We supply and set up machines for burial authorities, each with its own paths, gates and rows of graves. Our customers need a compact ride-on tracked excavator with a clamshell grab, to dig graves where an ordinary digger cannot pass.

1. Volume: 20 machines a year.
2. Access: in travelling order it must pass a clear opening 850 mm wide.
3. Ground: at most 1,300 kg without driver. Mean pressure under the tracks at most 40 kPa, with driver and a full grab.
4. Payload: 90 kg of wet soil in the grab.
5. Reach: with that payload, the grab must work at ground level 3.0 m from the slewing axis. It must be able to dig and tip anywhere round the machine without the machine being moved.
6. Pits: 750 mm wide and up to 2.2 m deep.
7. Standing: it must stay steady at full reach on level ground. Headstones and kerbs up to 200 mm high lie on both sides, and the free spots between them differ at every grave. Nothing may bear on a stone or kerb.
8. Travel: at least 1.4 km/h on the level, turning on the spot on turf, and climbing ramps of 10° with the grab empty.
9. Driver: seated, up to 1,200 N, with a roof against rain.
10. Safety: nothing may move under power while the driver gets on or off, and this must not depend on software. An emergency stop must be within reach from the seat, and another from the ground.
11. Running time: 5 hours at half engine load on one filling of diesel. There is no mains supply on site.
12. Environment: outdoors all year, in rain, clay and grit.

## Design

## What a 90 kg bite at 3 m does to a narrow machine

I allow 100 kg for grab, rotator and hanger, 60 kg for the dipper and 60 kg for the boom. With 90 kg of soil, 190 kg hangs from the boom's end.

At the brief's limits (850 mm wide, 1,300 kg, 3.0 m) a machine on its tracks alone tips. The load side has about 640 kg·m about the track's edge. The remaining 1,080 kg and the driver give 1,200 × 0.425 = 510 kg·m. It needs wider support while digging, and that support must miss the headstones.

## Choices that shape the machine

| Question | Option | Verdict |
|---|---|---|
| Support | Tracks alone | Tips, as above |
| | Sliding beams across the chassis | Feet land only on fixed lines, where a stone may stand |
| | Four legs that swing, lift and extend separately | Chosen: each foot finds its own spot |
| Slewing | Swing post with cylinders | Covers about half a circle |
| | Ball ring with gear and rotary union | Chosen: endless |
| Engine | On the turret, under the seat | Heat and exhaust under the driver, and weight high up |
| | Low in the chassis, under a hood | Chosen; oil and current pass through the union |

Swing and length are set by hand and pinned; only the lift is hydraulic. This saves eight actuators, but the driver must get off to set the legs.

## Legs between the stones

Each leg swings through 98° in steps of 14°, and extends in steps of 110 mm. Right out, its foot stands 1,356 mm from the king pin. Its underside stays about 230 mm above ground until just before the foot post, so it spans a kerb.

The 70 mm cylinder pushes 65 kN at 170 bar, before friction. On a lever of 155 mm that gives 10.1 kN·m, or 8.1 kN at a foot 1,246 mm from the lift pin. With the boom abeam at full reach I expect about 5.3 kN on the heavier leg.

With the boom over one corner, one foot may take about 8.4 kN. The cylinder cannot lift that, but its valve can hold it: 8.4 × 1,246 / 155 = 67 kN, and 67 kN / 3,848 mm² = 174 bar against a rating of 250. A 60 mm bore would stand at 239 bar, too near the limit for what keeps the machine upright. The barrel, 80 mm wide, fits between the knuckle's cheeks, 88.9 mm apart. Its valve sits on top, because under the barrel it would all but touch the raised leg.

The extension, 63.5 × 50.8 × 4.76 mm, then sees 8.4 kN × 503 mm / 15,400 mm³ = 274 MPa at the leg's mouth. S355 would leave only 1.3 against yield, so it is S460, with 460 / 274 = 1.7. Whether this size can be bought in S460 is still to be asked.

The 20 mm swing lock sits 115 mm from the king pin, in double shear. If one leg took the whole peak slewing torque: 1.95 kN·m / 0.115 m = 17 kN, or 27 MPa.

## Boom, dipper and telescope

The boom is 1,736 mm from pin to pin. The dipper reaches 1,065 to 1,465 mm. The telescope gives depth and reach when out, and draws the load in for travel.

- **Lift:** before friction, the 63 mm cylinder gives 53 kN. At full reach its lever is 203 mm, so 10.8 kN·m against about 7.5 needed. At the top and bottom of its travel it gives 6.7 and 5.9 kN·m, against about 5.2, with the dipper level, and 4.3.
- **Dipper:** the same bore gives 5.3 kN·m with the dipper stretched out, against 3.1.
- **Telescope:** the 40 mm cylinder pulls 13 kN; the hanging load is about 2 kN.
- **Boom box:** about 5.2 kN·m at the knee, on 61,700 mm³, gives 84 MPa.
- **Slide pads:** with the telescope out, a front pad carries 7.6 kN on a 50 mm disc, or 3.9 MPa.

## Slewing

Starting the loaded boom in 2 s takes about 2,750 kg·m² × 0.89 rad/s / 2 s = 1.2 kN·m; the drive is rated at 1.65. The spring brake holds 500 × 62/12 = 2.6 kN·m.

The overhanging load puts 8.7 kN·m on the ring. Each of its sixteen M12 screws at 178 mm radius then sees 2 × 8.7 / (16 × 0.178) = 6.1 kN at most.

## The grab

One 63 mm cylinder closes both shells through a crosshead and two yokes. Before friction, each lip closes with about 5 kN when open and 12 kN when shut. If one shell is blocked, the crosshead tilts; shoes on two fins take that load off the piston rod.

## Tracks and power

Two 180 mm tracks stand on 1,008 mm. Each drive pulls 740 N·m / 0.126 m = 5.9 kN. A turn on turf needs about 5.0 kN a track, taking friction as 0.7 and rolling resistance as a tenth of the weight.

A pump of 26 l/min at 170 bar delivers 7.4 kW, before its own losses; the diesel gives 9.5. The oil tank holds only 11.6 litres, 27 seconds of pump flow, because that is what fits beside the battery. A baffle and a 3 kW cooler must make up for it; the heat balance is still to be worked out.

## Pieces made twenty sets at a time

At 20 a year no piece earns a mould or die, so plate and section are cut and welded.

| Pieces | Material | Process | What it asks of the shape |
|---|---|---|---|
| Chassis, knuckles, turret, grab | S355, lighter pieces S235 | Laser or plasma, brake, weld | Slew seats ground after welding, to 18.6 mm |
| Boom | S355 | Laser; flanges rolled at the knee | Flanges set in 4 mm for the weld |
| Legs, dipper, telescope | S355 hollow section; S460 for the legs' extensions | Sawn, drilled | Sizes that slide in each other |
| Hood, tanks, panels | S235 sheet | Laser, brake | Open folds |
| Pivot pins | 42CrMo4 | Turned, induction hardened, ground | One head and groove pattern |
| Slew pinion | 42CrMo4 | Hobbed, broached, hardened | Teeth run out at both ends |
| Sprockets, lips, side cutters | Wear steel 450 HB | Laser | Flat blanks |
| Canopy frame, rail, exhaust | S235 tube | Bent | One radius per tube |
| Roof | Polycarbonate | Bent hot | One bend |
| Slide pads | PA6 | Turned | Discs on shims |
| Console shells | PA12 | Nylon powder printing | Bosses and flats in one piece |

Engine, pump, valves, cylinders, tracks, travel drives, slewing ring, union, rotator and seat are bought.

## Hoses, stops and wiring

The lower valve bank serves tracks and legs; oil then passes through the union to the upper bank. Boom hoses leave under the front panel, between the turret's cheeks, and wear burst sleeves outside the pedestal.

The driver tips up a console to get on. Switches in the seat brackets, one beside each console, lie in series with a switch in the seat and the relays for the valve coils, so a raised console or an empty seat centres every spool. With the console switches alone, a driver who climbed off over the front with both consoles down would leave the joysticks live. Two stop buttons in series, on the right console and at the pedestal's foot, also cut the fuel solenoid.

With every function on at once, the boards draw 33 A against the alternator's 25 A; the battery covers such peaks.

## Assembly and service

1. Weld the frames, grind the seats, ream or hone the bores, paint, press in bushes.
2. Fit rollers, drives and tracks.
3. Fit valves, battery, engine, tanks and exhaust.
4. Fit union and ring, lay the chassis hoses, fit the deck.
5. Pin on the legs.
6. Mount turret, seat, consoles and canopy.
7. Pin on boom, dipper and grab.
8. Lay the other hoses, fill, bleed and test.

The inner ring's screws are reached in turn through one plugged hole, by slewing.

## Check against the brief

| Need | Verdict |
|---|---|
| 20 a year | Met: no hard tooling |
| 850 mm opening | Met: 730 mm over the feet, legs swung straight |
| 1,300 kg | 1,180 kg estimated: 1,142 kg of parts, and some 40 kg of hoses, oil and diesel; to be weighed |
| 40 kPa mean | 38 kPa by the estimated mass, on 0.363 m²; 40 kPa allows 1,267 kg. To be confirmed by weighing |
| 90 kg payload at 3.0 m, all round | Reach met by calculation: 3.44 m. Level, the shells hold about 37 litres; 90 kg at 1.9 t/m³ is 47. Whether the rest heaps is to be tested; if not, the shells must grow |
| Pit 750 mm wide, 2.2 m deep | Met: open grab about 645 mm; 2.75 m deep with the dipper upright, 1.85 m from the slewing axis. The machine moves along for a long pit |
| Steady at full reach | With the feet set as drawn: calculated margin over 2 abeam, 1,080 × 1.3 = 1,400 kg·m against 190 × 2.1 + 60 × 1.3 = 480; corner load to be tested. A foot's 8.4 kN on 170 × 170 mm is 291 kPa, too much for soft turf: spreader plates are to be worked out. Missed with the feet up: only the driver's care keeps the boom in |
| Stones and 200 mm kerbs | Height met: about 230 mm under the legs. The feet land only in steps of 14° and 110 mm, so finding free spots is to be tested |
| 1.4 km/h | Met by calculation: 1.6 km/h |
| Turn on turf, 10° ramp | Enough pull: the ramp takes about 3.5 of 11.7 kN; stability on the ramp to be tested |
| 1,200 N driver, roof | Roof fitted; seat structure to be load-tested |
| Safe boarding, two stops | Met, by hard wiring: a raised console or an empty seat cuts the valve coils |
| 5 h at half load | About 6 h expected: some 10 litres usable, at 4.75 kW × 0.35 l/kWh = 1.7 l/h; to be tested |
| Rain, clay and grit | Sealed bearings and painted steel, but no seals on the pivots' bushes; to be tested |

Trade-offs, and what they leave open:

- With the legs up, it may travel only with the boom drawn in over the hood. A full grab there loads the tracks' rear ends well above the mean pressure. Only the driver's care prevents a tip-over: an interlock must keep the boom in over the hood until all four feet are down and far enough out, and the feet down while the boom is out.
- With one shell blocked, the grab's guide fins may reach about 350 MPa, the steel's yield point. They must be made thicker before release, and then tested.
- The eight shell and yoke pivots have no grease nipples; they are packed at assembly. For clay and grit they need grease ways, which aren't in the model yet.
- No leg, boom or grab joint has a position sensor. The driver works by eye; the interlock will need sensors of its own.

I have yet to put the interlock between feet and boom into the model that follows. To be worked out are the leg settings that are far enough out, and the sensors for each foot's load, each leg's swing and length, and the boom's direction and reach. The interlock holds up the release, and so do the grab's thicker guide fins, its missing grease ways and a source for the extensions' section in S460.

design.py (build123d, millimetres) builds the pieces and their assembly, and ends with product, the parts list, where each made piece names the folder of its shop programs. Its other words: bodies: what moves as one, the first standing still; joins: how the copies of a body hold; joints: a tree, each at 0 in the pose drawn; stops: copies that meet at the end of a range; loops: pins that close a linkage; couples: gears, screws, belts and cables; rolls: how it runs on the floor; cables: drawn only; order: each copy with the way it comes from, and how far; show: about six seconds of the product at work; along: threaded on before the wire is fixed; digs: goes into the ground; carries: the load of its use; yearly: how many are made in a year; spec: the ratings, loads, sizes and flows of such a product; drives: what moves each axis; tools: tool points with their payload. Part 1 of 5:

FILE: design.py
"""Tracked spider excavator with a knuckle boom, a telescopic dipper and a clamshell grab."""

import math
from collections import defaultdict, namedtuple

from build123d import *


# Stock plate, and the inside radius that the brake gives each thickness
T2, T3, T5, T6, T8, T10, T13, T16, T19, T25, T38 = 1.9, 3.04, 4.76, 6.35, 7.94, 9.53, 12.7, 15.88, 19.05, 25.4, 38.1
GROUND_T, TUBE_WALL = 18.6, 3
BEND = {T2: 2.5, T3: 4, T5: 6, T6: 8, T10: 12, T16: 48}
CLEAR = {3: 3.4, 4: 4.5, 5: 5.5, 6: 6.6, 8: 9, 10: 11, 12: 13.5, 16: 17.5}
PITCH = {3: 0.5, 4: 0.7, 5: 0.8, 6: 1, 8: 1.25, 10: 1.5, 12: 1.75, 16: 2, 20: 2.5, 24: 3}
WELD_PLAY = 0.3  # round a boss in its hole
EDGE_BREAK = 0.4  # cut edges that a hand meets are tumbled, or ground off so far

# Threads in thin stock: M6 clinch nuts in sheet, rivet nuts in tube
RivetNut = namedtuple("RivetNut", "hole head high length thread neck")
RIVET_NUT = {5: RivetNut(7, 10, 1, 13, 5.5, 5.6), 6: RivetNut(9, 13, 1.5, 15.5, 6.5, 7.2)}
CLINCH_HOLE, GLAND_THREAD, GREASE_THREAD = 8.7, (16, 1.5), (10, 1)

# Pivots: flanged bushes in welded bosses, greased through headed pins; a keeper stops each pin turning, a shim and a DIN 471 circlip hold it in
Bush = namedtuple("Bush", "seat length flange wall")
BUSH = {25: Bush(28, 21.5, 35, 1.5), 35: Bush(39, 26, 47, 2)}
BOSS_D = {25: 44.7, 35: 56.7}
Clip = namedtuple("Clip", "groove slot thick lug back")
CLIP = {20: Clip(19, 1.3, 1.2, 4, 2.6), 25: Clip(23.9, 1.3, 1.2, 4.4, 3), 30: Clip(28.6, 1.6, 1.5, 5, 3.5), 35: Clip(33, 1.6, 1.5, 5.6, 3.9)}
PIN_HEAD = {20: 28, 25: 34, 30: 40, 35: 44}
PIN_HEAD_H, PIN_TAIL, PIN_PLAY, PIN_END_PLAY, PIN_FLAT = 6, 5, 0.06, 0.5, 0.5
SHIM_D, SHIM_T = {20: 28, 25: 35, 30: 42, 35: 45}, 2  # DIN 988 rings, chosen 0.5 to 4 thick to suit the weldment
KEEPER_L, KEEPER_W, KEEPER_PLAY = 26, 10, 0.2
GREASE_WAY, GREASE_TAP, GREASE_HOLE = 45, 8, 4  # the cross hole opens between the two bushes
LUG_HOLE = {30: 30.15, 35: 35.15}  # these lugs are bored first, and welded on a mandrel
NARROW, WIDE = 88.9, 114.3  # the two gaps between cheeks
SIDE_PLAY = 1.3

# Tracks
TRACK_W, TRACK_PITCH, TRACK_LINKS, TRACK_Y = 180, 72, 39, 260
SPROCKET_TEETH, SPROCKET_TIP = 11, 134
WHEEL_R, CARCASS_R, AXLE_Z = 118, 136, 154
WHEEL_X = (TRACK_LINKS - SPROCKET_TEETH) * TRACK_PITCH / 4
BEAM_W, BEAM_LOW, BEAM_TOP, BEAM_REAR, BEAM_WEB_REAR, BEAM_FRONT = 110, 62, 220, -545, -370, 365
BEAM_IN = BEAM_W - 2 * T5
BEAM_END_X, BEAM_END_LOW = 345, 80  # the plate that closes the beam between the last roller and the sprocket
ROLLER_D, ROLLER_W, ROLLER_HUB, ROLLER_GROOVE, ROLLER_XS = 110, 96, 58, 66, (-270, 0, 270)
ROLLER_Z = AXLE_Z - WHEEL_R + ROLLER_D / 2
IDLER_W, IDLER_HUB, IDLER_HOLE, IDLER_HOLES_R = 78, 68, 40, 75
BALL_BORE, BALL_OD, BALL_SEAT = 20, 47, 46.98  # the turning outer ring sits in an N7 seat
ROLLER_BALL_W, IDLER_BALL_W = 14, 20.6  # bearings 6204 and 3204
WHEEL_BORE, AXLE_D, AXLE_SEAT, AXLE_TAP = 41, 25, 19.98, 22  # the standing inner rings slide on g6 seats
FORK_H, FORK_BACK, GUIDE, GUIDE_L, GUIDE_PLAY, RECOIL = 72, 138, 12.7, 200, 2, 25
FORK_W = IDLER_W + BEAM_IN - ROLLER_W + 2 * T8
TENSIONER_L, TENSIONER_NOSE = 295, 40  # its preload of 14 kN is twice the drive's greatest pull
DRIVE_SPIGOT, DRIVE_FLANGE, DRIVE_PCR, DRIVE_BOLTS = 140, 180, 80, 8

# Chassis
REAR, FRONT, TUB_Y, KEEL_Y = -501, 706, 345, 160
KEEL_Z, SHELF_Z, SKIRT_Z, DECK_Z, DECK_Y = 250, 440, 620, 677, 285
TUB_L, TUB_X = FRONT - REAR - 2 * T16, (FRONT + REAR) / 2
FLOOR_Z, SHELF_TOP = KEEL_Z + T6, SHELF_Z + T5
CROSS_XS, CROSS_W, CROSS_LOW = (-305, 170), 140, 135
SLEW_X, BULKHEAD_X, SEAT_Z, SEAT_Y, RIB_Y = 450, 240, 636, 258, 215
APRON_LOW, APRON_TOE, APRON_Y, APRON_Z = 330, 12, 80, 410  # the bulkhead runs down both walls of the keel, and arches over the hoses
EDGE_XS, EDGE_SCREW_Z, DECK_SCREW_Y = [TUB_X + 270 * k for k in range(-2, 3)], 603, 265
HATCH_XS, COVER_XS, HATCH_END, COVER_GAP = (-40, 170), (245, 670), 205, 90
NOSE_X, NOSE_Y, HOOD_KINK, HOOD_END = -668, 110, -442, -88
HOOD_Z, HOOD_KINK_Z, HOOD_END_Z, HOOD_LOW = 935, 912, 760, 655
NOSE_LOW, NOSE_WING_LOW, HOOD_SCREWS_Y, NOSE_SCREWS_Y, NOSE_SCREW_Z = 407, 530, (-200, 0, 200), (-70, 70), 665
GRILLE_W, GRILLE_H, GRILLE_Z = 204, 240, 802
VENT = [(HOOD_KINK + 14, DECK_Z + 14), (HOOD_END - 18, DECK_Z + 14), (HOOD_END - 18, HOOD_END_Z - 10), (HOOD_KINK + 14, HOOD_KINK_Z - 28)]
RAIL_X, RAIL_Y, RAIL_Z, RAIL_D, RAIL_R = -845, 195, 565, 31.75, 80
GAUGE_AT, KEY_AT = (15, 475), (-60, 475)
ISOLATOR_X, ISOLATOR_STUDS = 320, [(x, 0, -55) for x in (-14, 14)]  # in the slope of the left deck edge
ENGINE_X, MOUNT_H, CRANK_H, ENGINE_FACE, BELL_L = -315, 30, 150, 125, 100
ENGINE_FEET = [(x, y) for x in (-105, 105) for y in (-95, 95)]
PUMP_BOLTS = [(y, z) for y in (-35.75, 35.75) for z in (-48, 48)]  # group 2 pump flange
TANK_X, TANK_Y, TANK_L, TANK_W, TANK_H, NECK_H = 40, 218, 320, 224, 172, 70
NECK_D, NECK_BORE, FILLER_THREAD, SPIGOT = 44, 31, (33.25, 2.309), 5  # the filler's thread is G 1
PORT_D, PORT_L, PORT_BORE, PORT_THREAD = 36, 15, 25, (26.44, 1.814)  # the sockets' thread is G 3/4
TANK_BOLTS = [(x, y) for x in (-TANK_L / 2 - 16, TANK_L / 2 + 16) for y in (-35, 35)]
TANK_PORTS = [(75, 30), (0, 90)]  # outlet, and the return below the oil's level
TANK_DRAIN, BAFFLE_Y, BAFFLE_L, BAFFLE_H, SEAL_T = (-130, 0), 37, 250, 155, 2
BATTERY_AT, BATTERY_L, BATTERY_W, BATTERY_H = (120, -14), 207, 175, 175  # size L1; it and its left clamp come out between the tanks
BATTERY_BOLTS = [(x, y) for x in (-60, 60) for y in (-BATTERY_W / 2 - 21, BATTERY_W / 2 + 21)]
BANK_X, SECTIONS, SECTION, BANK_H, PORT_Y = 510, 7, 40, 80, 18
BANK_BOLTS = [(way * (SECTIONS + 0.75) * SECTION / 2, y) for way in (1, -1) for y in (-28, 28)]
BOX_AT, BOX_L, BOX_W, BOX_H = (-320, 262), 190, 130, 46
BOX_BOLTS = [(-BOX_L / 2 - 10, 0), (BOX_L / 2 + 10, 0)]
BOARD_L, BOARD_W, BOARD_T, BOARD_R, BOARD_Z = 160, 100, 1.6, 3, 10
BOARD_HOLES = [(x, y) for x in (5 - BOARD_L / 2, 0, BOARD_L / 2 - 5) for y in (5 - BOARD_W / 2, BOARD_W / 2 - 5)]
COOLER_X, COOLER_Z, COOLER_BOLTS = -615, 672, [(y, 635) for y in (-55, 55)]
SILENCER_AT, SILENCER_L, SILENCER_DROP, SILENCER_STUDS = (50, -298), 230, 48, [(-75, 62), (75, 62)]
EXHAUST_D, EXHAUST_WALL, EXHAUST_R, EXHAUST_Y, EXHAUST_END = 28.575, 2.1, 45, -275, -160
CUFF_D, CUFF_BORE, CUFF_L, BAND_W, SILENCER_STUB, SHIELD_GAP = 32, 28.7, 18, 20, 30, 13
FILTER_AT, FILTER_CAN, KEY_CABLE, EARTH_AT = (-276, 575), 52, (220, 475), (-20, 500)
FILTER_BOLTS = [(FILTER_AT[0] + y, FILTER_AT[1]) for y in (-20, 20)]

# Legs
KNUCKLE_OUT, KNUCKLE_Y, EAR_R, EAR_LOW, EAR_HIGH = 74, 280, 45, 410, 603
REAR_BEAM_W, FRONT_BEAM_W, EAR_GUSSET, EAR_GUSSET_Y = 60, 50, 40, -20
SLEEVE_L = EAR_HIGH - EAR_LOW - 2 * BUSH[35].wall - 1
KNUCKLE_LOW, KNUCKLE_HIGH = EAR_LOW + 6, EAR_HIGH - 10
KNUCKLE_R, KNUCKLE_BROW, KNUCKLE_STRIP_END = 42, 625, 80  # the strip's welds end beyond the notch that clears the upper ear
LOCK_R, LOCK_RIM, LOCK_D, LOCK_STEP, LOCK_HOLES = 115, 136, 20.5, 14, 8
JAW_R, JAW_W, JAW_BLOCK, JAW_BLOCK_L = 166, 56, 25.4, 48  # the lock pin is in double shear between the knuckle's base and a jaw under the ear
PEG_D, PEG_L, PEG_AT = 15.875, 16, (-47, -95)
LOCK_PIN_D, LOCK_PIN_L, KNOB_D, KNOB_H, KNOB_NECK, KNOB_RIM = 20, 65, 28, 26, 14, 6
PLUNGER_D, PLUNGER_L, PLUNGER_AT = 6, 7, (9.5, -56)
DETENT_D, DETENT_GRIP, DETENT_HOLE, SLIDE_HOLE = 16, 80, 16.27, 18  # drilled 41/64 inch; the extension's wider holes leave the foot's load to the tubes
LEG_PIVOT, LEG_RAM_BASE, LEG_RAM_EYE = (110, 485), (65, 660), (630, 88)
LEG_H, LEG_W, LEG_HEEL, LEG_L, LEG_LOCK, LEG_RANGE = 76.2, 63.5, 34, 755, 705, (-25, 75)
SLIDE_H, SLIDE_W, SLIDE_L, SLIDE_FIRST, SLIDE_STEP, SLIDE_HOLES = 63.5, 50.8, 790, 115, 110, 5
SLIDE_RISE, TAIL_PAD_T, TAIL_PAD_L, SLIDE_OVERRUN = 1.3, 2.28, 40, 10  # the extension bears on the top of the leg's mouth, and on a pad under its tail
MOUTH_STRAP_L, MOUTH_LAND = 30, 6  # a strap between the lugs backs the wall that the extension bears on
SLIDE_LASH = (SLIDE_HOLE - DETENT_HOLE) / 2  # its weight slides the extension out against the pin
LEG_STOP = LEG_LOCK + SLIDE_LASH + SLIDE_FIRST + SLIDE_STEP * (SLIDE_HOLES - 1) + SLIDE_OVERRUN - SLIDE_L + TAIL_PAD_L + 8 / 2  # the M8 screw that the pad meets
POST_L, POST_ANGLE, POST_TIP = 192, 78, 22
FOOT_W, FOOT_PAD, FOOT_Z, FOOT_GAP = 170, 25, 68, 52

# Slew: ring with inner teeth, pinion on the turret
MODULE, RING_TEETH, PINION_TEETH, SHIFT, BACKLASH, PINION_W = 5, 62, 12, 0.5, 0.3, 36
PINION_Y = -MODULE * (RING_TEETH - PINION_TEETH) / 2
RING_H, RING_STEP, RING_R, RACE_R, RING_IN_PCR, RING_OUT_PCR, RING_BOLTS = 56, 10, 235, 198, 178, 218, 16
DOWEL_D, DOWEL_L, DOWEL_OUT, ACCESS_D, ACCESS_ANGLE = 16, 30, 12, 25, -146.25  # slewing brings the access hole over each screw of the inner ring
MOTOR_SPIGOT, MOTOR_SEAT, MOTOR_NECK, MOTOR_SHAFT_L, MOTOR_BOLTS = 80, 80.05, 45, 60, [(x, y) for x in (-42, 42) for y in (-42, 42)]
SPLINES, SPLINE_BORE, SPLINE_D = 6, 28, 34  # ISO 14, centred on the ground bore
SPLINE_SLOT, SPLINE_KEY = 7.07, 6.93  # its sliding fit on the flanks: 7 H11 in the hardened hub, 7 d10 on the shaft
UNION_D, UNION_PCR, UNION_NECK, UNION_PEG, UNION_PEG_R, DRIVER_BOLTS = 80, 52, 46, 10, 34, [(-75, 0), (75, 0)]

# Turret: x forward, along the boom
SLEW = -90
BASE_LOW = SEAT_Z + RING_H
BASE_Z = BASE_LOW + GROUND_T
POST_BACK, POST_DEEP, POST_W, POST_Y, PEDESTAL_Z = -50, 152.4, 50.8, 290, 1280
POST_FRONT = POST_BACK + POST_DEEP
PANEL_X = POST_FRONT + RIVET_NUT[6].high
PANEL_LOW, STEP_Z, STOP_AT = 855, 1045, (-222, 795)
PANEL_SCREWS = [(y, z) for y in (POST_W / 2 - POST_Y, POST_Y - POST_W / 2) for z in (900, 1240)]
STEP_SCREWS = [(y, STEP_Z + 27) for y in (POST_W / 2 - POST_Y, POST_Y - POST_W / 2)]
STOP_SCREWS = [(POST_W / 2 - POST_Y, z) for z in (745, 830)]
UPPER_BANK_AT, UPPER_BOX_AT, GROMMET_AT, GROMMET_D = (66, 1135), (-172, 1100), (9, -160), 64
HANDLE_SCREWS, HANDLE_OUT, HANDLE_D = [(-215, 1100), (-215, 1260)], (30, -70), 12
HORN_AT, HORN_STUD, HORN_PLUG = (150, 905), 18, (-40, 0, 12)  # on the pedestal's back, above the opening at its foot
GREASE_AT = (-106, 106)  # over the ring's teeth
LAMP_AT, WEB_X, WEB_CLAMP_Z, CHEEK_JIG = (290, 900), 300, 886, [(-60, 760), (410, 810)]
SEAT_SIDE_Y, SEAT_PLATE_Z = 248, 1420
SEAT_BOLTS = [(x, y) for x in (-210, 20) for y in (-140, 140)]
SEAT_PLUG, SEAT_PLUG_L = (70, -140), 12  # the plug of the seat's switch reaches through the seat plate
CONSOLE_PIVOT, CONSOLE_L, CONSOLE_ANGLE, CONSOLE_LIFT = (-160, 1385), 268, 42, 52
CONSOLE_TAIL, CONSOLE_HEAD, CONSOLE_W, CONSOLE_WALL, CONSOLE_STOP = 58, 115, 82, 3, 40
CONSOLE_BORE, BUSH_D, BUSH_BORE, BUSH_NECK, BUSH_FLANGE, BUSH_RIM = 15.875, 15.8, 10.5, 5.5, 28, 3
DISC_T, DISC_SET = 1.25, 1.55  # the consoles' disc spring is 2.15 high when free; the pivot bolt sets it, and the nut locks the bolt
CONSOLE_FOOT, ARM_PAD = 7.5, 20
STICK_ANGLE, STICK_SEAT, STICK_BOLTS = 55, 100, [(x, y) for x in (-22, 22) for y in (-22, 22)]
BUTTON_ANGLE, BUTTON_SEAT, BUTTON_WALL = 5, 116, 6  # the driver's emergency stop, a hand's width from the right joystick
LATCH_R, LATCH_ANGLE, LATCH_THREAD, LATCH_PIN, LATCH_HOLE = 145, -10, (16, 1.5), 8, 8.5
CANOPY_BACK, CANOPY_FRONT, CANOPY_Y, CANOPY_Z, CANOPY_D, CANOPY_R = -404, 222, 322, 2392, 25.4, 65
CARRIER_LOW, CARRIER_TOP, CARRIER_D, CARRIER_R, SOCKET, PANE_T = 1470, 1800, 31.75, 70, 110, 4
CANOPY_BARS, CARRIER_WALL, PANE_OFF = (1830, 2300), 2.9, CANOPY_D / 2 + RIVET_NUT[5].high
CARRIER_DRAIN = 6  # lets out the rain that runs into the sockets

# Boom: origin at its foot pin, as it stands
BOOM_FOOT, LIFT_BASE = (365, 965), (491, 796)
BOOM_TIP, BOOM_W, BOOM_END_R, BOOM_INSET, BOOM_RANGE = (1300, 1150), 95, 46, 4, (-88, 22)
KNEE_OUT, KNEE_IN = (561, 862, 190), (578, 789, 150)
LIFT_EYE, FOLD_BASE, BOOM_VENT, BOOM_VENT_D = (428, 706), (565, 890), (890, 1070), 16

# Dipper: origin at its pivot, x along it
DIPPER_ANGLE, DIPPER_RANGE, FOLD_EYE, REACH_BASE = -43.2, (-58, 56), (150, -102), 100
DIPPER_H, DIPPER_FROM, DIPPER_TO, COLLAR_L = 127, 130, 865, 130
ARM_H, ARM_L, ARM_END, ARM_EYE, HANGER_X, REACH = 101.6, 915, 108, 160, 1265, 200
PAD_D, PAD_T, PAD_SPIGOT, PAD_STUB, PAD_PLAY, PAD_BACK = 50, 4.6, 20, 6, 0.2, 35
PAD_SHIM = 1.52  # chosen 0 to 3 thick to suit the tubes and the wear, for 0.2 of play a side
COLLAR_X = DIPPER_TO - COLLAR_L / 2
COLLAR_SCREWS, COLLAR_PLAY = [(x, 20) for x in (-45, 45)], 0.4
DIPPER_BLOCKS, BLOCK_Z, HANGER_BLOCK = (400, 640), 20, -190  # hose blocks on the far side
HANGER_W, HANGER_L, HANGER_END, ROTATOR_L, ROTATOR_PCR = 76.2, 245, 35, 290, 55

# Grab: origin midway between the shells' pivots; a shell is drawn shut
GRAB_H, GRAB_W, SHELL_PIVOT, SHELL_OPEN = 555, 420, 45, 85
SHELL_R, SHELL_ARC, SHELL_HUB, SHELL_LINK = 255, 70, 42, (129, -41)
LIP_EDGE, LIP_L, LIP_TILT, LIP_BEVEL, LIP_LAND = (-44.5, -262), 78, 8, 25, 1.5
TEETH_YS, TOOTH_BOLTS = (-175, -17, 141), (32, 60)
SHELL_BOSS_L, SHOULDER_L, GRAB_IN = 21.5, 25, GRAB_W / 2 + 6
STRUT_AT, STRUT_D = (55, -20), 31.75
YOKE_L, YOKE_BEAM, YOKE_W, YOKE_H, CROSSHEAD_X, CROSSHEAD_BOLT = 280, 170, 50.8, 76.2, 100, 42
COLUMN_W, COLUMN_KINK, COLUMN_LEAN, COLUMN_SHORT, GRAB_RIB_LOW = 50.8, 75, 12, 22, 32
FIN_Y, FIN_LOW, FIN_TOP, SHOE_W, SHOE_L, SHOE_PLAY = 57, 132, 430, 40, 110, 0.3  # the crosshead's guide

# Cylinders: bore, rod, tube, stroke, closed length, pin, widths of the two cross tubes, barrel's length
Ram = namedtuple("Ram", "bore rod tube stroke closed pin base_w rod_w barrel")
LEG_RAM = Ram(70, 30, 80, 280, 471, 25, NARROW - 2, LEG_W - 2, 420)
LIFT_RAM = Ram(63, 35, 73, 360, 635, 30, WIDE - 2, BOOM_W - 2, 530)
FOLD_RAM = Ram(63, 35, 73, 315, 615, 30, BOOM_W - 2, WIDE - 2, 490)
REACH_RAM = Ram(40, 25, 50, 410, 800, 25, WIDE - 2, NARROW - 2 * T5 - 2, 740)
LIFT_PIPE = 380  # a hose leads from the lift cylinder's valve to its pipe
GRAB_RAM_TUBE, GRAB_RAM_ROD, GRAB_RAM_FLANGE = 73, 35, 108


def polar(r, angle, about=(0, 0)):
    return (about[0] + r * math.cos(math.radians(angle)), about[1] + r * math.sin(math.radians(angle)))


def heading(a, b):
    return math.degrees(math.atan2(b[1] - a[1], b[0] - a[0]))


def swung(point, angle, about=(0, 0)):
    """A point of a link, with the link turned by angle and its origin at about."""
    return polar(math.hypot(*point), heading((0, 0), point) + angle, about)


def circle_of(r, count, first=0):
    return [polar(r, first + 360 * k / count) for k in range(count)]


def face_of(arcs):
    """A face from arcs (start, middle, end), each tied to the next by a straight line."""
    edges = []
    for (a, m, b), (following, _, _) in zip(arcs, arcs[1:] + arcs[:1]):
        if math.dist(a, b) > 1e-6:
            edges.append(Edge.make_three_point_arc(a, m, b))
        if math.dist(b, following) > 1e-6:
            edges.append(Edge.make_line(b, following))
    face = Face(Wire(edges))
    return face if face.normal_at().Z > 0 else -face


def turn_at(a, p, b):
    return (heading(p, b) - heading(a, p) + 180) % 360 - 180


def rounded(*corners):
    """A polygon; a corner (x, y, r) is rounded."""
    arcs = []
    for a, p, b in zip(corners[-1:] + corners[:-1], corners, corners[1:] + corners[:1]):
        r, turn = p[2] if len(p) > 2 else 0, turn_at(a, p, b)
        half = math.radians(turn / 2)
        run, inward = r * abs(math.tan(half)), heading(a, p) + turn / 2 + math.copysign(90, turn)
        arcs.append((polar(run, heading(p, a), p), polar(r / math.cos(half) - r, inward, p), polar(run, heading(p, b), p)))
    return face_of(arcs)


def tangent(a, b):
    """The direction from both centres to where a belt leaves circle a (x, y, r) for circle b, anticlockwise."""
    return heading(a, b) - math.degrees(math.acos((a[2] - b[2]) / math.dist(a[:2], b[:2])))


def around(*circles):
    """The outline of a belt round circles (x, y, r), anticlockwise; it passes inside one whose r is negative."""
    arcs = []
    for a, c, b in zip(circles[-1:] + circles[:-1], circles, circles[1:] + circles[:1]):
        start, end = tangent(a, c), tangent(c, b)
        sweep = (end - start) % 360 if c[2] >= 0 else -((start - end) % 360)
        arcs.append(tuple(polar(c[2], start + sweep * f, c) for f in (0, 0.5, 1)))
    return face_of(arcs)


def beside(points, gap):
    """A polyline's corners, shifted to its left."""
    ways = [heading(a, b) for a, b in zip(points, points[1:])]
    turns = [0, *(turn_at(*three) for three in zip(points, points[1:], points[2:])), 0]
    return [polar(gap / math.cos(math.radians(turn / 2)), way + turn / 2 + 90, p) for p, way, turn in zip(points, ways[:1] + ways, turns)]


def strip(points, t, radius=None):
    """The section of a bent sheet: one face runs through points, the metal lies to their left."""
    r, left = radius or BEND[t], beside(points, t)
    turns = [turn_at(*three) for three in zip(points, points[1:], points[2:])]
    near = [(*p, r + t * (turn > 0)) for p, turn in zip(points[1:], turns)]
    far = [(*p, r + t * (turn < 0)) for p, turn in zip(left[1:], turns)]
    return rounded(points[0], *near, points[-1], left[-1], *far[::-1], left[0])


def both_sides(half):
    """The corners of an outline that is symmetric about the sketch's upright axis, from its right half."""
    return [*half, *((-p[0], *p[1:]) for p in reversed(half))]


def holes(plane, spots, d, depth=None):
    with Locations(*[plane.location * Pos(*spot) for spot in spots]):
        Hole(d / 2, depth or 3000)


def discs(spots, d, mode=Mode.SUBTRACT):
    with Locations(*spots):
        Circle(d / 2, mode=mode)


def window(at, w, h, r, mode=Mode.SUBTRACT):
    with Locations(at):
        RectangleRounded(w, h, r, mode=mode)


def aim(point, way):
    """A place whose z points along way."""
    return Plane(point, z_dir=way).location


def rod(point, way, d, length, mode=Mode.ADD):
    with Locations(aim(point, way)):
        Cylinder(d / 2, length, align=(Align.CENTER, Align.CENTER, Align.MIN), mode=mode)


def block(low, high, r=0, mode=Mode.ADD):
    box = Solid.make_box(*(b - a for a, b in zip(low, high)), Plane(low))
    add(box.fillet(r, box.edges()) if r else box, mode=mode)


def hollow_section(w, h, wall):
    with BuildSketch() as section:
        RectangleRounded(w, h, 2 * wall)
        RectangleRounded(w - 2 * wall, h - 2 * wall, wall, mode=Mode.SUBTRACT)
    return section.sketch


def involute_teeth(teeth, root, tip, thick):
    """A gear's outline, a tooth along x; thick is the tooth's width on the pitch circle, pressure angle 20."""
    pitch, pressure = MODULE * teeth / 2, math.radians(20)
    base = pitch * math.cos(pressure)
    involute = lambda r: math.tan(a := math.acos(min(base / r, 1))) - a
    half = lambda r: math.degrees(thick / (2 * pitch) + involute(pitch) - involute(r))
    low = max(root, base)
    radii = [low + (tip - low) * f for f in (0, 0.12, 0.35, 0.65, 1)]
    edges = []
    for k in range(teeth):
        at, following = 360 * k / teeth, 360 * (k + 1) / teeth
        up, down = [polar(r, at - half(r)) for r in radii], [polar(r, at + half(r)) for r in radii[::-1]]
        edges += [Edge.make_three_point_arc(*up[:3]), Edge.make_three_point_arc(*up[2:]), Edge.make_three_point_arc(up[-1], polar(tip, at), down[0])]
        edges += [Edge.make_three_point_arc(*down[:3]), Edge.make_three_point_arc(*down[2:])]
        middle, gap = (at + following) / 2, 180 / teeth - half(low)
        floor = 0.46 * gap if low > root else gap
        edges.append(Edge.make_three_point_arc(*[polar(root, middle + way * floor) for way in (-1, 0, 1)]))
        for way in (-1, 1) if low > root else ():  # the fillets that the hob leaves
            edges.append(Edge.make_three_point_arc(polar(low, middle + way * gap), polar(root + 0.35 * (low - root), middle + way * 0.86 * gap), polar(root, middle + way * floor)))
    return Face(Wire(edges))


X, Y, Z = Vector(1, 0, 0), Vector(0, 1, 0), Vector(0, 0, 1)


# ---------------------------------------------------------------- Pins and bosses

def pivot_pin(d, grip, greased):
    """Head above z = 0 with its flat toward x, shank downward, with a DIN 471 groove past the grip and the shim."""
    r, clip, groove = (d - PIN_PLAY) / 2, CLIP[d], -grip - SHIM_T - PIN_END_PLAY
    head, end = PIN_HEAD[d] / 2, groove - clip.slot - PIN_TAIL
    with BuildPart() as pin:
        with BuildSketch(Plane.XZ):
            add(rounded((0, end), (r - 1, end), (r, end + 1), (r, groove - clip.slot), (clip.groove / 2, groove - clip.slot), (clip.groove / 2, groove), (r, groove),
                        (r, 0), (head, 0), (head, PIN_HEAD_H - 1), (head - 1, PIN_HEAD_H), (0, PIN_HEAD_H)))
        revolve(axis=Axis.Z)
        block((d / 2 + PIN_FLAT, -head, 0), (head, head, PIN_HEAD_H), mode=Mode.SUBTRACT)
        if greased:
            nipple, pitch = GREASE_THREAD
            rod((0, 0, PIN_HEAD_H), -Z, nipple, GREASE_TAP, Mode.SUBTRACT)
            rod((0, 0, PIN_HEAD_H), -Z, nipple - pitch, PIN_HEAD_H + GREASE_WAY + GREASE_HOLE, Mode.SUBTRACT)
            rod((0, 0, -GREASE_WAY), X, GREASE_HOLE, d, Mode.SUBTRACT)
    return pin.part


# Diameter, grip, and whether it has a grease way; a leg cylinder's rod eye has a nipple of its own
PINS = {"King pin": (35, EAR_HIGH - EAR_LOW + 2 * T16, True), "Boom pin": (35, WIDE + 2 * T10, True), "Long ram pin": (30, WIDE + 2 * T10, True),
        "Short ram pin": (30, BOOM_W + 2 * T10, True), "Joint pin": (25, NARROW + 2 * T10, True), "Wide pin": (25, WIDE + 2 * T10, True),
        "Lug pin": (25, LEG_W + 2 * T8, False), "Foot pin": (20, FOOT_GAP + 2 * T8, False)}


def make_king_pin():
    return pivot_pin(*PINS["King pin"])


def make_boom_pin():
    return pivot_pin(*PINS["Boom pin"])


def make_long_ram_pin():
    return pivot_pin(*PINS["Long ram pin"])


def make_short_ram_pin():
    return pivot_pin(*PINS["Short ram pin"])


def make_joint_pin():
    return pivot_pin(*PINS["Joint pin"])


def make_wide_pin():
    return pivot_pin(*PINS["Wide pin"])


def make_lug_pin():
    return pivot_pin(*PINS["Lug pin"])


def make_foot_pin():
    return pivot_pin(*PINS["Foot pin"])


def make_pin_keeper():
    with BuildPart() as keeper:
        with BuildSketch():
            Rectangle(KEEPER_W, KEEPER_L, align=(Align.MIN, Align.CENTER))
        extrude(amount=T6)
    return keeper.part


def make_swing_pin():
    """Two spring balls under the jaw keep it in; the knob lies above z = 0."""
    r, knob, neck = LOCK_PIN_D / 2, KNOB_D / 2, KNOB_NECK / 2
    with BuildPart() as pin:
        with BuildSketch(Plane.XZ):
            add(rounded((0, -LOCK_PIN_L), (r - 2, -LOCK_PIN_L), (r, 3 - LOCK_PIN_L), (r, 0), (knob, 0), (knob, KNOB_RIM), (neck, KNOB_RIM),
                        (neck, KNOB_H - KNOB_RIM), (knob, KNOB_H - KNOB_RIM), (knob, KNOB_H - 1), (knob - 1, KNOB_H), (0, KNOB_H)))
        revolve(axis=Axis.Z)
        holes(Plane.YZ, [(0, PLUNGER_AT[1])], PLUNGER_D)
    return pin.part


def pivot_boss(d, length):
    """A sleeve about z, bored H7 for the bushes of a pin of diameter d."""
    with BuildPart() as boss:
        Cylinder(BOSS_D[d] / 2, length)
        Hole(BUSH[d].seat / 2)
        chamfer(boss.edges().filter_by(GeomType.CIRCLE), 1)
    return boss.part


BOSSES = {"Knuckle sleeve": (35, SLEEVE_L), "Boom boss": (35, WIDE - 2 * BUSH[35].wall - SIDE_PLAY), "Joint boss": (25, NARROW - 2 * BUSH[25].wall - SIDE_PLAY),
          "Crosshead boss": (25, WIDE - 2 * BUSH[25].wall - SIDE_PLAY), "Shell boss": (25, SHELL_BOSS_L)}


def make_knuckle_sleeve():
    return pivot_boss(*BOSSES["Knuckle sleeve"])


def make_boom_boss():
    return pivot_boss(*BOSSES["Boom boss"])


def make_joint_boss():
    return pivot_boss(*BOSSES["Joint boss"])


def make_crosshead_boss():
    return pivot_boss(*BOSSES["Crosshead boss"])


def make_shell_boss():
    return pivot_boss(*BOSSES["Shell boss"])


# ---------------------------------------------------------------- Track frames

def make_track_side():
    with BuildPart() as side:
        with BuildSketch(Plane.XZ):
            dip = BEAM_TOP - 16  # open for the idler
            add(rounded((BEAM_REAR, dip, 6), (BEAM_REAR, BEAM_LOW + 42), (BEAM_REAR + 90, BEAM_LOW), (BEAM_FRONT, BEAM_LOW), (BEAM_FRONT, BEAM_TOP), (BEAM_WEB_REAR, BEAM_TOP), (BEAM_WEB_REAR, dip, 4)))
            with Locations((-WHEEL_X - RECOIL, AXLE_Z)):
                SlotCenterToCenter(4 * RECOIL + 6, 30, mode=Mode.SUBTRACT)
            discs([(x, ROLLER_Z) for x in ROLLER_XS], CLEAR[10])
            discs([(FORK_BACK + TENSIONER_L - WHEEL_X - 30, AXLE_Z)], 22)  # to the grease valve
        extrude(amount=T5 / 2, both=True)
    return side.part


def make_track_top():
    with BuildPart() as top:
        with BuildSketch():
            with Locations(((BEAM_WEB_REAR + BEAM_FRONT) / 2, 0)):
                Rectangle(BEAM_FRONT - BEAM_WEB_REAR, BEAM_IN)
        extrude(amount=-T5)
    return top.part


def make_guide_bar():
    with BuildPart() as bar:
        Box(GUIDE_L, GUIDE, GUIDE)
    return bar.part


def across_beam(low):
    """The outline of a plate inside the beam, from the axles' height; its upper corners clear the beam's welds."""
    top = BEAM_TOP - T5 - AXLE_Z
    return rounded(*both_sides([(BEAM_IN / 2, low), (BEAM_IN / 2, top - 10), (BEAM_IN / 2 - 10, top)]))


def make_track_end():
    with BuildPart() as end:
        with BuildSketch(Plane.YZ):  # backs the motor plate, and ties it to the outer side
            add(across_beam(BEAM_END_LOW - AXLE_Z))
        extrude(amount=T8)
    return end.part


def make_spring_stop():
    with BuildPart() as stop:
        with BuildSketch(Plane.YZ):
            add(across_beam(-35))
            discs([(0, 0)], CLEAR[16])
        extrude(amount=T13)
    return stop.part


def make_motor_plate():
    with BuildPart() as plate:
        with BuildSketch(Plane.XZ):
            add(around((0, 0, 100), (-245, 42, 8), (-245, -26, 8)))
            discs([(0, 0)], DRIVE_SPIGOT)
            discs(circle_of(DRIVE_PCR, DRIVE_BOLTS, 22.5), CLEAR[10])
        extrude(amount=T16 / 2, both=True)
    return plate.part


def make_sprocket():
    with BuildPart() as sprocket:
        with BuildSketch():
            Circle(WHEEL_R)
            with PolarLocations(0, SPROCKET_TEETH):
                add(rounded((WHEEL_R - 4, -19), (SPROCKET_TIP, -8, 5), (SPROCKET_TIP, 8, 5), (WHEEL_R - 4, 19)))
            discs([(0, 0)], DRIVE_SPIGOT)
            discs(circle_of(DRIVE_PCR, DRIVE_BOLTS), CLEAR[10])
        extrude(amount=T16 / 2, both=True)
    return sprocket.part


def wheel_bore(width, bearing):
    """Seats for two bearings, 1 below the faces."""
    Hole(WHEEL_BORE / 2)
    for way in (1, -1):
        rod((0, 0, way * width / 2), -way * Z, BALL_SEAT, bearing + 1, Mode.SUBTRACT)
        with Locations(aim((0, 0, way * (width / 2 - 0.5)), way * Z)):
            Cone(BALL_SEAT / 2, BALL_SEAT / 2 + 1, 1, mode=Mode.SUBTRACT)


def make_roller():
    with BuildPart() as roller:
        Cylinder(ROLLER_D / 2, ROLLER_W)
        chamfer(roller.edges().filter_by(GeomType.CIRCLE), 1)
        Cylinder(ROLLER_D, ROLLER_GROOVE, mode=Mode.SUBTRACT)
        Cylinder(ROLLER_HUB / 2, ROLLER_GROOVE)
        wheel_bore(ROLLER_W, ROLLER_BALL_W)
    return roller.part


def make_idler_disc():
    with BuildPart() as disc:
        with BuildSketch():
            Circle(WHEEL_R)
            discs([(0, 0)], IDLER_HUB + WELD_PLAY)
            discs(circle_of(IDLER_HOLES_R, 6), IDLER_HOLE)
        extrude(amount=T16 / 2, both=True)
    return disc.part


def make_idler_hub():
    with BuildPart() as hub:
        Cylinder(IDLER_HUB / 2, IDLER_W)
        chamfer(hub.edges().filter_by(GeomType.CIRCLE), 1)
        wheel_bore(IDLER_W, IDLER_BALL_W)
    return hub.part


def axle(length, wheel, bearing):
    with BuildPart() as shaft:
        Cylinder(AXLE_SEAT / 2, length)
        chamfer(shaft.edges().filter_by(GeomType.CIRCLE), 0.5)
        Cylinder(AXLE_D / 2, wheel - 2 * bearing - 2)
        for way in (1, -1):
            rod((0, 0, way * length / 2), -way * Z, 10, AXLE_TAP, Mode.SUBTRACT)
            rod((0, 0, way * length / 2), -way * Z, 10 - PITCH[10], AXLE_TAP + 4, Mode.SUBTRACT)
    return shaft.part


def make_roller_axle():
    return axle(BEAM_IN, ROLLER_W, ROLLER_BALL_W)


def make_idler_axle():
    return axle(FORK_W - 2 * T8, IDLER_W, IDLER_BALL_W)


def make_axle_spacer():
    with BuildPart() as spacer:
        rod((0, 0, 0), Z, 28, T3)
        Hole((BALL_BORE + 0.4) / 2)
    return spacer.part


def make_fork_arm():
    with BuildPart() as arm:
        with BuildSketch(Plane.XZ):
            add(rounded((-26, -FORK_H / 2, 8), (FORK_BACK, -FORK_H / 2), (FORK_BACK, FORK_H / 2), (-26, FORK_H / 2, 8)))
            discs([(0, 0)], CLEAR[10])
        extrude(amount=T8 / 2, both=True)
    return arm.part


def make_fork_back():
    with BuildPart() as back:
        with BuildSketch(Plane.YZ):
            Rectangle(FORK_W - 2 * T8, FORK_H - 12)
            discs([(0, 0)], CLEAR[12])
        extrude(amount=-T10)
    return back.part


# ---------------------------------------------------------------- Chassis

def moved_to(at, spots):
    return [(at[0] + x, at[1] + y) for x, y in spots]


def tub_side(side):
    with BuildPart() as tub:
        with BuildSketch(Plane.YZ.offset(REAR + T16)):
            add(strip([(side * y, z) for y, z in [(KEEL_Y, KEEL_Z), (KEEL_Y, SHELF_Z), (TUB_Y, SHELF_Z), (TUB_Y, SKIRT_Z)]][::side], T5))
        extrude(amount=TUB_L)
        holes(Plane.XZ, [(x, EDGE_SCREW_Z) for x in EDGE_XS], CLINCH_HOLE)
        holes(Plane.XY, moved_to((TANK_X, side * TANK_Y), TANK_BOLTS), CLEAR[8])
        holes(Plane.XY, moved_to((TANK_X, side * TANK_Y), [TANK_DRAIN]), PORT_D + 12)
        if side > 0:
            holes(Plane.XY, moved_to(BOX_AT, BOX_BOLTS), CLEAR[6])
        else:
            with BuildSketch(Plane.XY.offset(SHELF_Z)):  # the exhaust pipe passes, and the filter's can unscrews, downward
                window((EXHAUST_END - 55, EXHAUST_Y - 8), 128, 62, 12, Mode.ADD)
                discs([(REAR + T16 + FILTER_CAN, FILTER_AT[0])], 84, Mode.ADD)
            extrude(amount=T5, mode=Mode.SUBTRACT)
    return tub.part


def make_left_tub_side():
    return tub_side(1)


def make_right_tub_side():
    return tub_side(-1)


def make_floor():
    with BuildPart() as floor:
        with BuildSketch():
            with Locations((TUB_X, 0)):
                Rectangle(TUB_L, 2 * (KEEL_Y - T5))
            discs(moved_to((ENGINE_X, 0), ENGINE_FEET) + moved_to((BANK_X, 0), BANK_BOLTS), CLEAR[8])
            discs(moved_to(BATTERY_AT, BATTERY_BOLTS), 6)
            window((290, 0), 60, 150, 20)  # travel hoses
        extrude(amount=T6)
    return floor.part


def make_cross_member():
    half, end = CROSS_W / 2, TRACK_Y - BEAM_W / 2
    with BuildPart() as member:
        with BuildSketch(Plane.XZ):
            add(strip([(half, CROSS_LOW), (half, KEEL_Z), (-half, KEEL_Z), (-half, CROSS_LOW)], T6))
        extrude(amount=end, both=True)
        with BuildSketch(Plane.YZ):  # clear of the tracks' upper runs
            with Locations((0, 0), Location((0, 0), (0, 180, 0))):
                add(rounded((KEEL_Y + 8, KEEL_Z + 1), (KEEL_Y + 8, KEEL_Z - 22), (end + 1, BEAM_TOP - 16), (end + 1, KEEL_Z + 1)))
        extrude(amount=half, both=True, mode=Mode.SUBTRACT)
        holes(Plane.XY, moved_to((BATTERY_AT[0] - CROSS_XS[1], BATTERY_AT[1]), BATTERY_BOLTS[2:]), 12)  # under the battery's screws
    return member.part


def end_outline():
    return rounded(*both_sides([(KEEL_Y + 6, KEEL_Z - 6, 6), (KEEL_Y + 6, EAR_LOW - 45, 20), (TUB_Y + 5, EAR_LOW - 25, 10), (TUB_Y + 5, SKIRT_Z - 2), (DECK_Y + 4, DECK_Z)]))


def make_rear_plate():
    with BuildPart() as plate:
        with BuildSketch(Plane.YZ):
            add(end_outline())
            window((0, 470), 250, 250, 100)  # the engine's cooling air
            window((0, 284), 130, 36, 15)  # leg hoses
            discs(COOLER_BOLTS, 8)
            discs(FILTER_BOLTS, CLEAR[8])
            discs([KEY_CABLE], GLAND_THREAD[0])
        extrude(amount=T16)
    return plate.part


def make_front_plate():
    with BuildPart() as plate:
        with BuildSketch(Plane.YZ):
            add(end_outline())
            window((0, 440), 270, 220, 40)  # to the valve bank
        extrude(amount=T16)
    return plate.part


def tie_beam(width):
    """Ties two upper ears together, and stiffens the end plate between them."""
    with BuildPart() as beam:
        with BuildSketch():
            Rectangle(width, 2 * (KNUCKLE_Y - EAR_R), align=(Align.MAX, Align.CENTER))
        extrude(amount=T16)
    return beam.part


def make_rear_beam():
    return tie_beam(REAR_BEAM_W)


def make_front_beam():
    return tie_beam(FRONT_BEAM_W)


def make_ear_gusset():
    with BuildPart() as gusset:
        with BuildSketch(Plane.XZ):
            add(rounded((8, 0), (EAR_GUSSET, 0), (EAR_GUSSET, 8), (8, EAR_GUSSET), (0, EAR_GUSSET), (0, 8)))
        extrude(amount=T10 / 2, both=True)
    return gusset.part


def make_bulkhead():
    with BuildPart() as plate:
        with BuildSketch(Plane.YZ):
            keel, side, top = KEEL_Y - T5, TUB_Y - T5, SEAT_Z - GROUND_T
            apron = [(APRON_Y, APRON_Z, 60), (keel - APRON_TOE, APRON_LOW), (keel, APRON_LOW), (keel, SHELF_TOP, BEND[T5] + T5)]
            add(rounded(*both_sides([*apron, (side - 10, SHELF_TOP), (side, SHELF_TOP + 10), (side, top - 14), (side - 14, top)])))
            for y in (-115, 115):
                window((y, 525), 130, 90, 25)
            discs([EARTH_AT], 8)
        extrude(amount=T8)
    return plate.part


def make_seat_rib():
    with BuildPart() as rib:
        with BuildSketch(Plane.XZ):
            start, end, top = BULKHEAD_X + T8, FRONT - T16, SEAT_Z - GROUND_T
            add(rounded((start, top - 110), (end, top - 110), (end, top), (start, top)))
        extrude(amount=T8 / 2, both=True)
    return rib.part


def make_ring_seat():
    with BuildPart() as seat:
        with BuildSketch():
            start, end = BULKHEAD_X - 8 - SLEW_X, FRONT - T16 - SLEW_X
            add(rounded((start, -SEAT_Y, 10), (end, -SEAT_Y), (end, SEAT_Y), (start, SEAT_Y, 10)))
            discs([(0, 0)], UNION_D + 3)
            discs(circle_of(RING_IN_PCR, RING_BOLTS, 11.25), 12)
            discs(circle_of(RING_IN_PCR, 2, SLEW), DOWEL_D)
            discs(circle_of(UNION_PCR, 4, 45), 8)
        extrude(amount=-GROUND_T)
    return seat.part


def make_upper_ear():
    with BuildPart() as ear:
        with BuildSketch():
            add(rounded((-KNUCKLE_OUT, -EAR_R), (EAR_R, -EAR_R, EAR_R), (EAR_R, EAR_R, EAR_R), (-KNUCKLE_OUT, EAR_R)))
            discs([(0, 0)], LUG_HOLE[35])
        extrude(amount=T16 / 2, both=True)
    return ear.part


def make_lower_ear():
    """x points away from the chassis, y outward; the lock holes lie inboard."""
    locks = [polar(LOCK_R, -90 + LOCK_STEP * k) for k in range(LOCK_HOLES)]
    with BuildPart() as ear:
        with BuildSketch():
            add(rounded((-KNUCKLE_OUT, -LOCK_RIM), (LOCK_RIM, -LOCK_RIM, LOCK_RIM), (LOCK_RIM, EAR_R, 35), (-KNUCKLE_OUT, EAR_R)))
            discs([(0, 0)], LUG_HOLE[35])
            discs(locks, LOCK_D)
        extrude(amount=T16 / 2, both=True)
    return ear.part


def make_swing_stop():
    with BuildPart() as peg:
        Cylinder(PEG_D / 2, PEG_L)
    return peg.part


def make_nose():
    tip, root = NOSE_X + T2, NOSE_Y + (DECK_Y - NOSE_Y) * (REAR - NOSE_X) / (HOOD_KINK - NOSE_X) - 16
    with BuildPart() as nose:
        with BuildSketch(Plane.XY.offset(NOSE_LOW)):
            add(strip([(REAR - 2, root), (tip, NOSE_Y - 8), (tip, 8 - NOSE_Y), (REAR - 2, -root)], T3))
        extrude(amount=DECK_Z - NOSE_LOW)
        for side in (1, -1):
            wing = Plane((tip, side * (NOSE_Y - 8), 0), x_dir=(REAR - 2 - tip, side * (root - NOSE_Y + 8), 0), z_dir=(root - NOSE_Y + 8, side * (tip - REAR + 2), 0))
            with BuildSketch(wing if wing.y_dir.Z > 0 else Plane(wing.origin, wing.x_dir, -wing.z_dir)):  # room for the lock pin, the rail and the beam
                add(rounded((30, NOSE_LOW - 1), (260, NOSE_LOW - 1), (260, EAR_HIGH + T16), (115, EAR_HIGH + T16, 8), (115, NOSE_WING_LOW, 8), (30, NOSE_WING_LOW, 12)))
            extrude(amount=2 * T3, both=True, mode=Mode.SUBTRACT)
        holes(Plane.YZ, [(y, NOSE_SCREW_Z) for y in NOSE_SCREWS_Y], CLINCH_HOLE)
        holes(Plane.YZ, [GAUGE_AT], 21)
        holes(Plane.YZ, [KEY_AT], 22.3)
    return nose.part


RAIL_PATH = [(REAR, -RAIL_Y, RAIL_Z), (RAIL_X, -RAIL_Y, RAIL_Z), (RAIL_X, RAIL_Y, RAIL_Z), (REAR, RAIL_Y, RAIL_Z)]


def bent_tube(points, r, d, wall):
    with BuildPart() as tube:
        with BuildLine() as path:
            FilletPolyline(*points, radius=r)
        with BuildSketch(Plane(points[0], z_dir=Vector(points[1]) - Vector(points[0]))):
            Circle(d / 2)
            Circle(d / 2 - wall, mode=Mode.SUBTRACT)
        sweep(path=path.line)
    return tube.part


def make_rail():
    return bent_tube(RAIL_PATH, RAIL_R, RAIL_D, TUBE_WALL)


EDGE_SLOPE = [(TUB_Y + T3, SKIRT_Z + 4), (DECK_Y + 6, DECK_Z)]
ISOLATOR = Pos(ISOLATOR_X, *polar(math.dist(*EDGE_SLOPE) / 2, heading(*EDGE_SLOPE), EDGE_SLOPE[0])) * Rot(heading(*EDGE_SLOPE) - 180, 0, 0)


def deck_edge(side):
    with BuildPart() as edge:
        with BuildSketch(Plane.YZ.offset(REAR + T16 + 1)):
            add(strip([(side * y, z) for y, z in [(TUB_Y + T3, EDGE_SCREW_Z - 12), *EDGE_SLOPE, (DECK_SCREW_Y - 14, DECK_Z)]][::side], T3))
        extrude(amount=TUB_L - 2)
        holes(Plane.XZ, [(x, EDGE_SCREW_Z) for x in EDGE_XS], CLEAR[6])
        holes(Plane.XY, [(x, side * DECK_SCREW_Y) for x in HATCH_XS + COVER_XS], CLINCH_HOLE)
        if side > 0:
            holes(Plane(ISOLATOR), [(0, 0)], 22.3, 2 * T3)
    return edge.part


def make_left_deck_edge():
    return deck_edge(1)


def make_right_deck_edge():
    return deck_edge(-1)


def make_hatch():
    with BuildPart() as hatch:
        with BuildSketch():
            window(((HOOD_END + HATCH_END) / 2, 0), HATCH_END - HOOD_END - 2, 2 * DECK_Y, 4, Mode.ADD)
            discs([(x, y) for x in HATCH_XS for y in (-DECK_SCREW_Y, DECK_SCREW_Y)], CLEAR[6])
            discs([(HOOD_END + 16, y) for y in HOOD_SCREWS_Y], CLINCH_HOLE)
            discs([(TANK_X, y) for y in (-TANK_Y, TANK_Y)], 70)  # the filler caps
        extrude(amount=T5)
    return hatch.part


def make_deck_cover():
    """One of two halves, which slide out from under the turret."""
    with BuildPart() as cover:
        with BuildSketch():
            add(rounded((HATCH_END, COVER_GAP / 2, 2), (FRONT, COVER_GAP / 2, 2), (FRONT, DECK_Y, 4), (HATCH_END, DECK_Y, 4)))
            discs([(SLEW_X, 0)], 2 * RING_R + 6)
            discs([(x, DECK_SCREW_Y) for x in COVER_XS], CLEAR[6])
        extrude(amount=T5 / 2, both=True)
    return cover.part


HOOD_PLAN = [(HOOD_END - T2, DECK_Y), (HOOD_KINK, DECK_Y), (NOSE_X, NOSE_Y), (NOSE_X, -NOSE_Y), (HOOD_KINK, -DECK_Y), (HOOD_END - T2, -DECK_Y)]
HOOD_SECTION = [(HOOD_END + 30, DECK_Z + T5 + T2), (HOOD_END, DECK_Z + T5 + T2), (HOOD_END, HOOD_END_Z), (HOOD_KINK, HOOD_KINK_Z), (NOSE_X, HOOD_Z)]
GRILLE_SCREWS = [(y, GRILLE_Z + z) for y in (10 - GRILLE_W / 2, GRILLE_W / 2 - 10) for z in (10 - GRILLE_H / 2, GRILLE_H / 2 - 10)]
VENT_SCREWS = beside([VENT[-1], *VENT, VENT[0]], 9)[1:-1]

def make_hood_wall():
    roof = beside(HOOD_SECTION, T2)
    with BuildPart() as wall:
        with BuildSketch(Plane.XY.offset(HOOD_LOW)):
            add(strip(HOOD_PLAN, T2))
        extrude(amount=HOOD_Z - HOOD_LOW)
        with BuildSketch(Plane.XZ):  # the slopes of the roof, and the lap over the nose
            add(rounded((HOOD_END, roof[2][1] - 1), roof[3], (NOSE_X + T2, roof[4][1]), (NOSE_X - 1, roof[4][1]), (NOSE_X - 1, HOOD_Z + 1), (HOOD_END, HOOD_Z + 1)))
        extrude(amount=DECK_Y, both=True, mode=Mode.SUBTRACT)
        with BuildSketch(Plane.YZ.offset(NOSE_X)):
            for side in (1, -1):
                add(rounded((side * (NOSE_Y - 18), HOOD_LOW - 1), (side * (NOSE_Y - 18), DECK_Z, 3), (side * (DECK_Y + 1), DECK_Z), (side * (DECK_Y + 1), HOOD_LOW - 1)))
        extrude(amount=HOOD_END - NOSE_X, mode=Mode.SUBTRACT)
        with BuildSketch(Plane.YZ.offset(NOSE_X)):
            window((0, GRILLE_Z), GRILLE_W - 40, GRILLE_H - 30, 6, Mode.ADD)
            discs(GRILLE_SCREWS, CLEAR[4], Mode.ADD)
            discs([(y, NOSE_SCREW_Z) for y in NOSE_SCREWS_Y], CLEAR[6], Mode.ADD)
        extrude(amount=T2, mode=Mode.SUBTRACT)
        with BuildSketch(Plane.XZ):
            add(rounded(*[(*p, 5) for p in beside([VENT[-1], *VENT, VENT[0]], 17)[1:-1]]))
            discs(VENT_SCREWS, CLEAR[4], Mode.ADD)
        extrude(amount=DECK_Y, both=True, mode=Mode.SUBTRACT)
    return wall.part


def make_hood_top():
    with BuildPart() as top:
        with BuildSketch(Plane.XZ):
            add(strip(HOOD_SECTION, T2))
        extrude(amount=DECK_Y, both=True)
        with BuildSketch():
            for side in (1, -1):
                add(rounded((HOOD_KINK - 1, side * DECK_Y), (NOSE_X, side * NOSE_Y), (NOSE_X - 5, side * NOSE_Y), (NOSE_X - 5, side * DECK_Y)))
            discs([(HOOD_END + 16, y) for y in HOOD_SCREWS_Y], CLEAR[6], Mode.ADD)
        extrude(amount=HOOD_Z + 1, mode=Mode.SUBTRACT)
    return top.part


def make_nose_grille():
    with BuildPart() as grille:
        with BuildSketch(Plane.YZ):
            window((0, GRILLE_Z), GRILLE_W, GRILLE_H, 5, Mode.ADD)
            discs(GRILLE_SCREWS, CLEAR[4])
            with Locations((0, GRILLE_Z)):
                with GridLocations(41, 12, 4, 17):
                    SlotOverall(36, 6, mode=Mode.SUBTRACT)
        extrude(amount=T2)
    return grille.part


def make_side_grille():
    with BuildPart() as grille:
        with BuildSketch(Plane.XZ):
            add(rounded(*[(*p, 4) for p in VENT]))
            discs(VENT_SCREWS, CLEAR[4])
            slope = (VENT[2][1] - VENT[3][1]) / (VENT[2][0] - VENT[3][0])
            slots = [(VENT[0][0] + 36 + 41 * i, VENT[0][1] + 22 + 12 * j) for i in range(7) for j in range(14)]
            with Locations(*[(x, z) for x, z in slots if z + 21 < VENT[3][1] + slope * (x + 18 - VENT[3][0])]):
                SlotOverall(36, 6, mode=Mode.SUBTRACT)
        extrude(amount=T2 / 2, both=True)
    return grille.part


def make_tank_base():
    with BuildPart() as base:
        with BuildSketch():
            add(rounded(*both_sides([(TANK_L / 2 + 4, -TANK_W / 2 - 4, 3), (TANK_L / 2 + 30, -55, 8), (TANK_L / 2 + 30, 55, 8), (TANK_L / 2 + 4, TANK_W / 2 + 4, 3)])))
            discs(TANK_BOLTS, CLEAR[8])
            discs([TANK_DRAIN], PORT_D + WELD_PLAY)
        extrude(amount=T3)
    return base.part


def make_tank_shell():
    half = TANK_W / 2
    with BuildPart() as shell:
        with BuildSketch(Plane.YZ):
            add(strip([(half, T3), (half, TANK_H), (-half, TANK_H), (-half, T3)], T2))
        extrude(amount=TANK_L / 2 - T2, both=True)
        holes(Plane.XY, [(0, 0)], NECK_D + WELD_PLAY)
    return shell.part


def tank_end(ports):
    with BuildPart() as end:
        with BuildSketch(Plane.YZ):
            add(rounded(*both_sides([(TANK_W / 2, T3), (TANK_W / 2, TANK_H, BEND[T2] + T2)])))
            if ports:
                discs(ports, PORT_D + WELD_PLAY)
        extrude(amount=T2 / 2, both=True)
    return end.part


def make_tank_port_end():
    return tank_end(TANK_PORTS)


def make_tank_blind_end():
    return tank_end([])


def make_tank_baffle():
    """Stands between the two ports, so that the returning oil goes the length of the tank and back."""
    with BuildPart() as baffle:
        with BuildSketch(Plane.XZ):
            add(rounded((6, 0), (BAFFLE_L, 0), (BAFFLE_L, BAFFLE_H, 20), (0, BAFFLE_H), (0, 6)))
        extrude(amount=T2 / 2, both=True)
    return baffle.part


def make_filler_neck():
    with BuildPart() as neck:
        rod((0, 0, -SPIGOT), Z, NECK_D, NECK_H + SPIGOT)
        Hole(FILLER_THREAD[0] / 2)
    return neck.part


def make_tank_socket():
    with BuildPart() as socket:
        rod((0, 0, -SPIGOT), Z, PORT_D, PORT_L + SPIGOT)
        Hole(PORT_THREAD[0] / 2)
    return socket.part


def make_cooler_bracket():
    with BuildPart() as bracket:
        with BuildSketch(Plane.XZ):
            add(strip([(REAR, COOLER_Z - 52), (REAR, COOLER_Z), (COOLER_X - 25, COOLER_Z)], T5))
        extrude(amount=85, both=True)
        holes(Plane.YZ, COOLER_BOLTS, CLEAR[8])
        holes(Plane.XY, [(COOLER_X, y) for y, _ in COOLER_BOLTS], CLEAR[8])
    return bracket.part


ENGINE_PORTS = {"exhaust": (65, -205, 330), "fuel": (90, 124, 120), "leak": (70, 80, 315), "starter": (85, 145, 225), "stop": (-20, 122, 280),
                "start": (85, 162, 220), "earth": (ENGINE_FACE - 12, -60, 228)}
EXHAUST_FROM = Vector(ENGINE_X, CUFF_L, FLOOR_Z + MOUNT_H) + Vector(ENGINE_PORTS["exhaust"])
EXHAUST_PATH = [tuple(EXHAUST_FROM), (EXHAUST_FROM.X, EXHAUST_Y, EXHAUST_FROM.Z), *((x, EXHAUST_Y, SHELF_Z - SILENCER_DROP) for x in (EXHAUST_FROM.X, EXHAUST_END))]
BELLOWS_L = SILENCER_AT[0] - SILENCER_L / 2 - SILENCER_STUB - EXHAUST_END + 2 * CUFF_L


def make_exhaust_pipe():
    return bent_tube(EXHAUST_PATH, EXHAUST_R, EXHAUST_D, EXHAUST_WALL)


def make_heat_shield():
    """Between the silencer and the oil tank's shelf, with air on both sides."""
    foot = SILENCER_STUDS[0][1]
    with BuildPart() as shield:
        with BuildSketch(Plane.YZ):
            add(strip([(foot + 16, 0), (foot - 22, 0), (foot - 22, -SHIELD_GAP), (-47, -SHIELD_GAP)], T2))
        extrude(amount=SILENCER_L / 2, both=True)
        holes(Plane.XY, SILENCER_STUDS, CLEAR[8])
    return shield.part


def make_driver_board():
    with BuildPart() as board:
        with BuildSketch():
            RectangleRounded(BOARD_L, BOARD_W, BOARD_R)
            discs(BOARD_HOLES, 3.2)
        extrude(amount=BOARD_T)
    return board.part


# ---------------------------------------------------------------- Legs

def make_knuckle_cheek():
    low, high = KNUCKLE_LOW + T16, KNUCKLE_HIGH
    with BuildPart() as cheek:
        with BuildSketch(Plane.XZ):
            add(around((-34, low, 0), (75, low, 0), (*LEG_PIVOT, KNUCKLE_R), (LEG_PIVOT[0], KNUCKLE_BROW, KNUCKLE_R), (*LEG_RAM_BASE, 29), (40, EAR_HIGH + 7, -17), (-34, high, 0)))
            discs([LEG_PIVOT, LEG_RAM_BASE], 25)
        extrude(amount=T10 / 2, both=True)
    return cheek.part


def make_knuckle_base():
    half = NARROW / 2 + T10 + 5
    with BuildPart() as base:
        with BuildSketch():
            add(rounded((-39, half, 12), (-39, -LOCK_R, 30), (-JAW_W / 2, -JAW_R, 4), (JAW_W / 2, -JAW_R, 4), (45, -half, 15), (80, -half, 8), (80, half, 8)))
            discs([(0, 0)], BOSS_D[35] + WELD_PLAY)
            discs([(0, -LOCK_R)], LOCK_D)
        extrude(amount=T16 / 2, both=True)
    return base.part
